Sputter chambers that coat 200 mm wafers hold each wafer on an electrostatic chuck. Plasma and metal vapour get past the wafer's edge and attack the chuck's side. Chamber owners need a shield ring round the chuck. The trade calls it a clamp ring, though the chuck does the holding and nothing may press on the wafer. The ring is exchanged by hand, stripped and reused.

It stands on the pedestal's flange; heights are from there and angles anticlockwise from the wafer's notch, seen from above.

- **Chuck:** aluminium, 194.6 mm across, top at 67.8 mm. At the notch, an R12 recess cuts 1.5 mm into its edge over the top 7 mm.
- **Dowels:** three, ISO 2338, 4 mm, 6 mm proud, on a 206 mm circle at 70, 200 and 320 degrees.
- **Cover ring:** weighs 15 N, underside at 57.1 mm, bored to suit the new ring.
- **Wafer:** 200 mm, SEMI M1, notch 1.0 to 1.25 mm deep.

The ring works at 20 to 400 °C; the pedestal may be cold or as hot as the ring. The maker is a vacuum-parts machine shop with no blasting equipment.

| Target | Limit |
|---|---|
| Yearly volume | 200 |
| Wafer overhang past the ring's top, cold, notch included | at least 0.3 mm |
| The same at 400 °C, cold wafer | top still covered |
| Gap from ring to wafer's back, all temperatures | 0.1 to 1.2 mm |
| Play round the chuck's top, cold, outside the recess | at most 1 mm on diameter |
| Outside diameter | at most 240 mm |
| Mass | at most 4 kg |
| Cover ring seat | at least 8 mm wide |
| Fitting | one angle only; no binding at 1 degree off level |
| Faces that collect metal | Ra 3 to 6 µm |
| Vacuum | 1e-8 mbar, baked at 150 °C |

---

## What heat and the wafer demand

The loads are small. The cover ring's 15 N and the ring's own 31 N rest on about 4,700 mm² of foot, or 0.01 MPa. Heat, the wafer's outline and safe fitting set the sizes.

**1. One piece, standing on the flange.** A separate lip on a skirt would be easier to machine, but its joint could trap gas and its screws would need vents. A plain thin sleeve has no seat for the cover ring and doesn't reach the dowels. So I choose one ring: a thick skirt up to the cover ring at 57.1 mm, a flat shoulder, and a thin lip above. Its weight holds it down.

**2. Stainless steel 316L.** Expansion decides this.
- Aluminium grows 0.95% from 20 to 400 °C. A 197.3 mm lip would reach 199.17 mm and could show in the wafer's notch, and on a cold pedestal the rim would rise 0.64 mm, almost to the wafer.
- Titanium grows too little. The hot chuck would outgrow it by 194.6 × (25 − 8.6)e-6 × 380 = 1.21 mm, more than the play allowed.
- 316L, at 17.5e-6 per K, lies between. The chuck outgrows it by 0.55 mm.

**3. Bore 195.3 mm at the top.** This gives 0.7 mm of play on diameter, 0.15 mm of which remains when chuck and ring are both at 400 °C.

**4. Rim at 67.1 mm, 0.7 mm under the wafer.** On a cold pedestal the hot ring rises 67.1 × 0.00665 = 0.45 mm. A cold gap of 0.5 mm would leave only 0.05 mm.

**5. Lip 197.3 mm across, 10 mm high.** The cold overhang is 1.35 mm. A 199 mm lip would grow to 200.3 mm and show past the wafer. With a 198 mm lip, the deepest notch could expose about 0.2 mm of hot rim, and the wafer's tolerance adds 0.1 mm. The lip is therefore 0.35 mm a side smaller than that. The wall is (197.3 − 195.3) / 2 = 1.0 mm.

## Following the wafer's notch

**6. The rim jogs inward.** A plain 197.3 mm rim would, when hot, reach 0.56 mm past the bottom of the deepest notch, so metal would land on it. Shrinking the whole lip by 1 mm a side would leave no wall. Cutting a gap in the lip would expose the chuck. Instead, a flute 1 mm deep goes into the outside and a bulge stands 1 mm proud inside. Their arcs, R4 and R5, share a centre, so the rim keeps its 1.0 mm width.

**7. The flute is stepped.** The bulge can't run down the whole lip, because the chuck's recess is only 7 mm tall. The flute is therefore 1 mm deep for its top 3.5 mm, then 0.15 mm deep down to the lip's root radius. The thinnest lip wall is 1.0 − 0.15 = 0.85 mm. A full-depth flute would leave no wall there.

**8. The bulge is 5 mm high.** When the foot reaches the dowel tops, the bulge's underside is still 62.1 + 6 = 68.1 mm up, above the chuck. The dowels thus start to guide the ring before the bulge enters the recess. A bulge 6 mm high would already strike the chuck at a wrong angle.

## Centring hot and cold, one way round

**9. Three radial slots, not holes or a close bore.** A hot ring on a cold pedestal moves 103 × 0.00665 = 0.68 mm outward at the dowels, so close round holes would bind. A bore close enough to centre the ring would seize on the hot chuck. Slots 4.2 mm wide let the ring grow about its own axis. They are 7 mm deep and open to the bore, so they vent.

**10. Tapered mouths.** The lower 4.5 mm flares 30 degrees a side to 9.4 mm wide. This catches a dowel 2.7 mm off, or 1.5 degrees of turn, and the ring's weight slides it home.

**11. Skirt 219 mm across.** The mouths reach a radius of 108.2 mm, so a 216 mm skirt would be cut through. At 240 mm the ring would weigh about 6.6 kg. With 219 mm, the flat of the shoulder is 9.85 mm wide.

## Getting a tall sleeve over the chuck

**12. Only the top 14 mm of the bore is close.** A straight bore 67 mm long with 0.7 mm of play binds at about 0.6 degrees of tilt. A 14 mm band allows about 2.2 degrees. Below it, a 28 mm ramp at 4 degrees opens the bore by 2 mm a side to 199.3 mm. A 2 mm lead-in at the foot accepts the chuck's edge up to 4.3 mm off centre.

**13. A sighting nick.** A half-round nick, R2 and 1 mm deep, is cut into the shoulder's outer edge 79 degrees from the notch and helps the fitter set the angle. It is in sight while the cover ring is off. Across the rim, a nick only 0.5 mm deep would open the gap to the wafer to 1.45 mm, more than the 1.2 mm allowed.

## Holding the sputtered film

**14. Coarse turning instead of blasting.** At 0.25 mm a turn with an R0.4 nose, Ra is about 0.25² / (32 × 0.4) = 0.0049 mm, or 4.9 µm. The lip's outside and the shoulder get this finish. The bore is Ra 0.8 µm and the rim Ra 0.4 µm, so they clean easily. Reuse isn't shown yet: a stripping bath has to be chosen for the film's metal, and repeated strips tried for loss of size and roughness.

## Making it in lots of 25

Two hundred a year doesn't pay for a die, so the ring is turned and milled from seamless hollow bar.

1. Saw, rough turn from both ends, and stress relieve, because the finished lip is thin.
2. Finish foot, skirt and bore in one clamping. The bore only narrows from the foot, so one boring bar reaches it all. It ends in a 45 degree cone below a waste collar; the cone becomes the bulge's underside.
3. Mill the slots with the foot upward, clamping on the collar.
4. Turn the ring over and key it by the slots. Mill the collar away except for the bulge, then mill flute and nick while the lip is still thick. The R5 blends and R4 flute admit a 6 mm cutter.
5. Turn rim, lip and shoulder last, in light cuts.
6. Deburr, passivate, clean, and measure unclamped.

Nothing is bought in except the bar.

## Fitting it to the pedestal

1. Cool and vent the chamber; lift off the cover ring, then the old ring.
2. Lower the new ring level with two gloved hands, flute toward the chuck's recess.
3. Turn it slightly until the slots drop over the dowels and the foot sits without rocking.
4. Fit the cover ring, pump down, leak test, and cycle a dummy wafer.

## Check against the brief

| Target | Verdict |
|---|---|
| 200 a year | Eight lots of 25 make 200, but the hours per lot have yet to be worked out against the shop's capacity |
| Cold overhang, at least 0.3 mm | Met if the robot centres the wafer: 1.35 mm with the ring centred too; about 0.7 mm at the deepest notch with an estimated 0.29 mm ring offset and 0.1 mm of wafer tolerance, which leaves the robot 0.4 mm of error |
| Covered at 400 °C | Met only if the robot centres the wafer within about 0.06 mm. The lip keeps 0.69 mm centred and 0.40 mm at worst offset. The deepest notch keeps 98.75 − 97.65 × 1.00665 = 0.45 mm centred; 0.29 mm of ring offset and 0.1 mm of wafer tolerance leave 0.06 mm. The robot's placing error must be measured before release, in case the rim has to come in further |
| Gap to wafer, 0.1 to 1.2 mm | Met: 0.20 mm with ring hot and pedestal cold, 0.95 mm with both hot, each with 0.05 mm of height tolerance |
| Play round the chuck's top, at most 1 mm | Met: 0.76 mm in the 14 mm band, at the upper tolerance |
| Outside diameter, at most 240 mm | Met: 219 mm cold, 220.5 mm hot |
| Mass, at most 4 kg | Met: 3.15 kg |
| Cover ring seat, at least 8 mm | Met: 9.85 mm flat, 8.35 mm at the sighting nick, carrying 15 N |
| One angle only | Met: the slots are 130, 120 and 110 degrees apart |
| No binding at 1 degree | To be tested; the band allows about 2.2 degrees |
| Ra 3 to 6 µm | Met on lip and shoulder; missed in the flute, which stays as milled. Before release it must be grooved like the turned faces, which takes longer. The cutter has yet to be chosen, as a plain end mill's side wipes such grooves away, and a trial cut has to prove the Ra |
| Vacuum and bake | To be tested; no trapped volumes |

The model doesn't yet have the flute's grooves, which are due before release.

Weak spots that stay open:
- At 400 °C the deepest notch leaves only about 0.06 mm for the robot's placing error. If it errs by more, the rim must come in.
- With chuck and ring both hot, the band may touch the chuck on one side. A hot trial must show whether it rubs; if so, the bore must open, within the 1 mm of play allowed. With only the ring hot, the play opens to 2 mm.
- At most wrong angles the ring rides level on the dowels. At six, one slot finds a wrong dowel and the ring leans; at some of these the bulge can land on the chuck. The chamber's owner must be asked for a mark on the pedestal to line the nick up with.
- Dropped well off level, or lifted from one side, the ring can cock. The tilt test has to cover lifting too.
- The foot is only 0.8 mm wide outside each slot mouth, and a bent lip scraps the ring.

design.py (build123d, millimetres) builds the pieces and their assembly, and ends with product, the parts list, where each made piece names the folder of its shop programs. Its other words: bodies: what moves as one, the first standing still; order: each copy with the way it comes from, and how far; part_of: the larger machine; carries: the load of its use; yearly: how many are made in a year; spec: the ratings, loads, sizes and flows of such a product; tolerances: datums, sizes and fits that matter, by piece.

FILE: design.py
"""Edge ring of an electrostatic chuck: its rim lies under the wafer's edge and jogs inward round the notch."""
from math import radians, tan

from build123d import *

# The host's chuck and pedestal, above the flange that the ring stands on
CHUCK_D, CHUCK_H = 194.6, 67.8
CHUCK_PLAY = 0.7  # on the diameter; at 400 C an aluminium pedestal outgrows the ring by 0.55
WAFER_GAP = 0.7  # from the rim up to the wafer's back; at 400 C the ring is 0.45 taller

# Turned form
HEIGHT = CHUCK_H - WAFER_GAP
LIP_D, LIP_H = 197.3, 10  # 2.7 under a SEMI M1 wafer of 200, whose edge shades the rim
SKIRT_D, SKIRT_H = 219, HEIGHT - LIP_H
BORE_D = CHUCK_D + CHUCK_PLAY
BAND_H = 14  # the top of the bore, close round the chuck to keep plasma off its side
RELIEF, RELIEF_RAMP = 2, 28  # below the band the bore opens gently, so that a tilted ring doesn't bind
RELIEF_D = BORE_D + 2 * RELIEF
LEAD_IN = 2  # guides the foot over the chuck's edge
ROOT_R = 0.5  # at the root of the lip
SKIRT_CHAMFER, RIM_CHAMFER = 0.5, 0.2  # broken edges
MATT_RA = 5  # microns; keys sputtered film to the lip's outside and the shoulder: turned, not blasted

# The lip jogs inward under the wafer's notch: a stepped flute outside, a bulge inside.
# The chuck clears the bulge with a scallop of R12, 1.5 deep and 7 tall
NOTCH_ANGLE = -46.5
NOTCH_DEPTH = 1  # SEMI M1 notch
NOTCH_R, NOTCH_H = 4, 3.5
FLUTE_R, FLUTE_DEPTH, FLUTE_H = 7, 0.15, LIP_H - ROOT_R
FLUTES = [(FLUTE_R, FLUTE_DEPTH, FLUTE_H), (NOTCH_R, NOTCH_DEPTH, NOTCH_H)]
BULGE_R = NOTCH_R + (LIP_D - BORE_D) / 2  # the rim keeps its width round the notch
BULGE_H, BLEND_R = 5, 5  # height with its 45 deg underside, and blend into the bore
NICK_ANGLE, NICK_R, NICK_DEPTH = 79, 2, 1  # sighting mark in the shoulder's outer edge, measured from the notch

# Three radial slots on the pedestal's pins centre the ring, hot or cold; they vent to the bore.
SLOT_ANGLES = 70, 200, 320  # from the notch
SLOT_W, SLOT_DEPTH = 4.2, 7  # for ISO 2338 dowels of 4 that stand 6 proud on a circle of 206
SLOT_END = 103.5  # from the axis to the centre of the round end
MOUTH_ANGLE, MOUTH_H = 30, 4.5  # tapered flanks, down which the ring slides home by its weight
MOUTH_W = SLOT_W + 2 * MOUTH_H * tan(radians(MOUTH_ANGLE))


def rim_opening():
    """The inner outline of the rim, with the bulge on +X."""
    with BuildSketch() as opening:
        Circle(BORE_D / 2)
        with Locations((BORE_D / 2 - NOTCH_DEPTH + BULGE_R, 0)):
            Circle(BULGE_R, mode=Mode.SUBTRACT)
        fillet(opening.vertices(), BLEND_R)
    return opening.sketch


def make_ring():
    with BuildPart() as ring:
        # Skirt, shoulder and lip
        with BuildSketch(Plane.XZ) as section:
            Rectangle(SKIRT_D / 2, SKIRT_H, align=Align.MIN)
            Rectangle(LIP_D / 2, HEIGHT, align=Align.MIN)
            fillet(section.vertices().sort_by_distance((LIP_D / 2, SKIRT_H))[0], ROOT_R)
            chamfer(section.vertices().group_by(Axis.X)[-1], SKIRT_CHAMFER)
        revolve(axis=Axis.Z)

        # Top of the bore, with the bulge
        with BuildSketch(Plane.XY.offset(HEIGHT)):
            add(rim_opening())
        extrude(amount=-BULGE_H, mode=Mode.SUBTRACT)

        # Lead-in, relief, band and the bulge's underside
        with BuildSketch(Plane.XZ):
            Polygon((0, 0), (RELIEF_D / 2 + LEAD_IN, 0), (RELIEF_D / 2, LEAD_IN),
                    (RELIEF_D / 2, HEIGHT - BAND_H - RELIEF_RAMP), (BORE_D / 2, HEIGHT - BAND_H),
                    (BORE_D / 2, HEIGHT - BULGE_H), (BORE_D / 2 - BULGE_H, HEIGHT), (0, HEIGHT), align=None)
        revolve(axis=Axis.Z, mode=Mode.SUBTRACT)

        # Stepped flute
        for radius, depth, height in FLUTES:
            with BuildSketch(Plane.XY.offset(HEIGHT)):
                with Locations((LIP_D / 2 - depth + radius, 0)):
                    Circle(radius)
            extrude(amount=-height, mode=Mode.SUBTRACT)
        chamfer(ring.faces().sort_by(Axis.Z)[-1].edges(), RIM_CHAMFER)

        # Sighting nick
        with BuildSketch(Plane.XY.rotated((0, 0, NICK_ANGLE)).offset(SKIRT_H)):
            with Locations((SKIRT_D / 2, 0)):
                Circle(NICK_R)
        extrude(amount=-NICK_DEPTH, mode=Mode.SUBTRACT)

        # Centring slots and their tapered mouths
        for angle in SLOT_ANGLES:
            foot = Plane.XY.rotated((0, 0, angle))
            with BuildSketch(foot):
                SlotCenterPoint((BORE_D / 2, 0), (SLOT_END, 0), SLOT_W)
            extrude(amount=SLOT_DEPTH, mode=Mode.SUBTRACT)
            with BuildSketch(foot):
                SlotCenterPoint((BORE_D / 2, 0), (SLOT_END, 0), MOUTH_W)
            extrude(amount=MOUTH_H, taper=MOUTH_ANGLE, mode=Mode.SUBTRACT)
    return ring.part


if __name__ == "__main__":
    ring = make_ring()
    assembly = Compound(children=[
        Location((0, 0, 0), (0, 0, NOTCH_ANGLE)) * ring,  # Ring-1
    ])

ON_FOOT = (-(SKIRT_D + LIP_D) / 4, 0, 0)
ON_SHOULDER = (-(SKIRT_D + LIP_D) / 4, 0, SKIRT_H)
ON_RIM = (-(LIP_D + BORE_D) / 4, 0, HEIGHT)
ON_BAND = (-BORE_D / 2, 0, HEIGHT - (BULGE_H + BAND_H) / 2)
ON_RELIEF = (-RELIEF_D / 2, 0, SLOT_DEPTH)
ON_LIP = (-LIP_D / 2, 0, HEIGHT - LIP_H / 2)
ON_FLUTE = (LIP_D / 2 - NOTCH_DEPTH, 0, HEIGHT - NOTCH_H / 2)
ON_BULGE = (BORE_D / 2 - NOTCH_DEPTH, 0, HEIGHT - NOTCH_H / 2)
IN_SLOTS = [tuple(Vector(SLOT_END, 0, (MOUTH_H + SLOT_DEPTH) / 2).rotate(Axis.Z, angle)) for angle in SLOT_ANGLES]

product = {
    "name": "ESC wafer notch clamp ring",  # its trade name: the chuck clamps, the ring shields
    "yearly": 200,
    "part_of": "electrostatic chuck pedestal of a 200 mm sputter chamber",
    "pieces": {"Ring": {"folder": "ring", "material": "stainless steel 316L", "finish": "stainless steel"}},
    "bodies": {"ring": ["Ring-1"]},
    "order": [{"put": ["Ring-1"]}],
    "carries": [{"on": ["Ring-1"], "newtons": 15}],  # the host's cover ring on the shoulder
    "spec": {
        "size": [SKIRT_D, SKIRT_D, HEIGHT], "grams": 3150, "wafer": 200,
        "mates": [["Ring-1", "band round the host's pedestal", [0, 0, HEIGHT - BAND_H], [0, 0, -1]],
                  ["Ring-1", "three radial slots for ISO 2338 dowels", [0, 0, 0], [0, 0, -1]],
                  ["Ring-1", "pedestal flange", [0, 0, 0], [0, 0, -1]],
                  ["Ring-1", "cover ring seat", [0, 0, SKIRT_H], [0, 0, 1]]],
        "vacuum": ["Ring-1"], "mbar": 1e-8, "bake_c": 150, "meets": ["Ar plasma"],
        "range_c": [20, 400], "celsius": [20, 400],
    },
    "tolerances": {"Ring": {
        "general": "ISO 2768-mK", "datums": [ON_FOOT, ON_BAND, IN_SLOTS[0]],
        "features": [{"at": ON_BAND, "size": "JS9", "ra": 0.8},
                     {"at": ON_RELIEF, "size": "JS11", "position": 0.1, "ra": 0.8},
                     {"at": ON_LIP, "size": "js8", "position": 0.05, "ra": MATT_RA},
                     {"at": ON_SHOULDER, "place": 0.05, "ra": MATT_RA},
                     {"at": ON_RIM, "place": 0.05, "ra": 0.4},
                     {"at": ON_FLUTE, "position": 0.1},
                     {"at": ON_BULGE, "position": 0.1},
                     *({"at": slot, "size": "JS10", "position": 0.05} for slot in IN_SLOTS)],
    }},
}
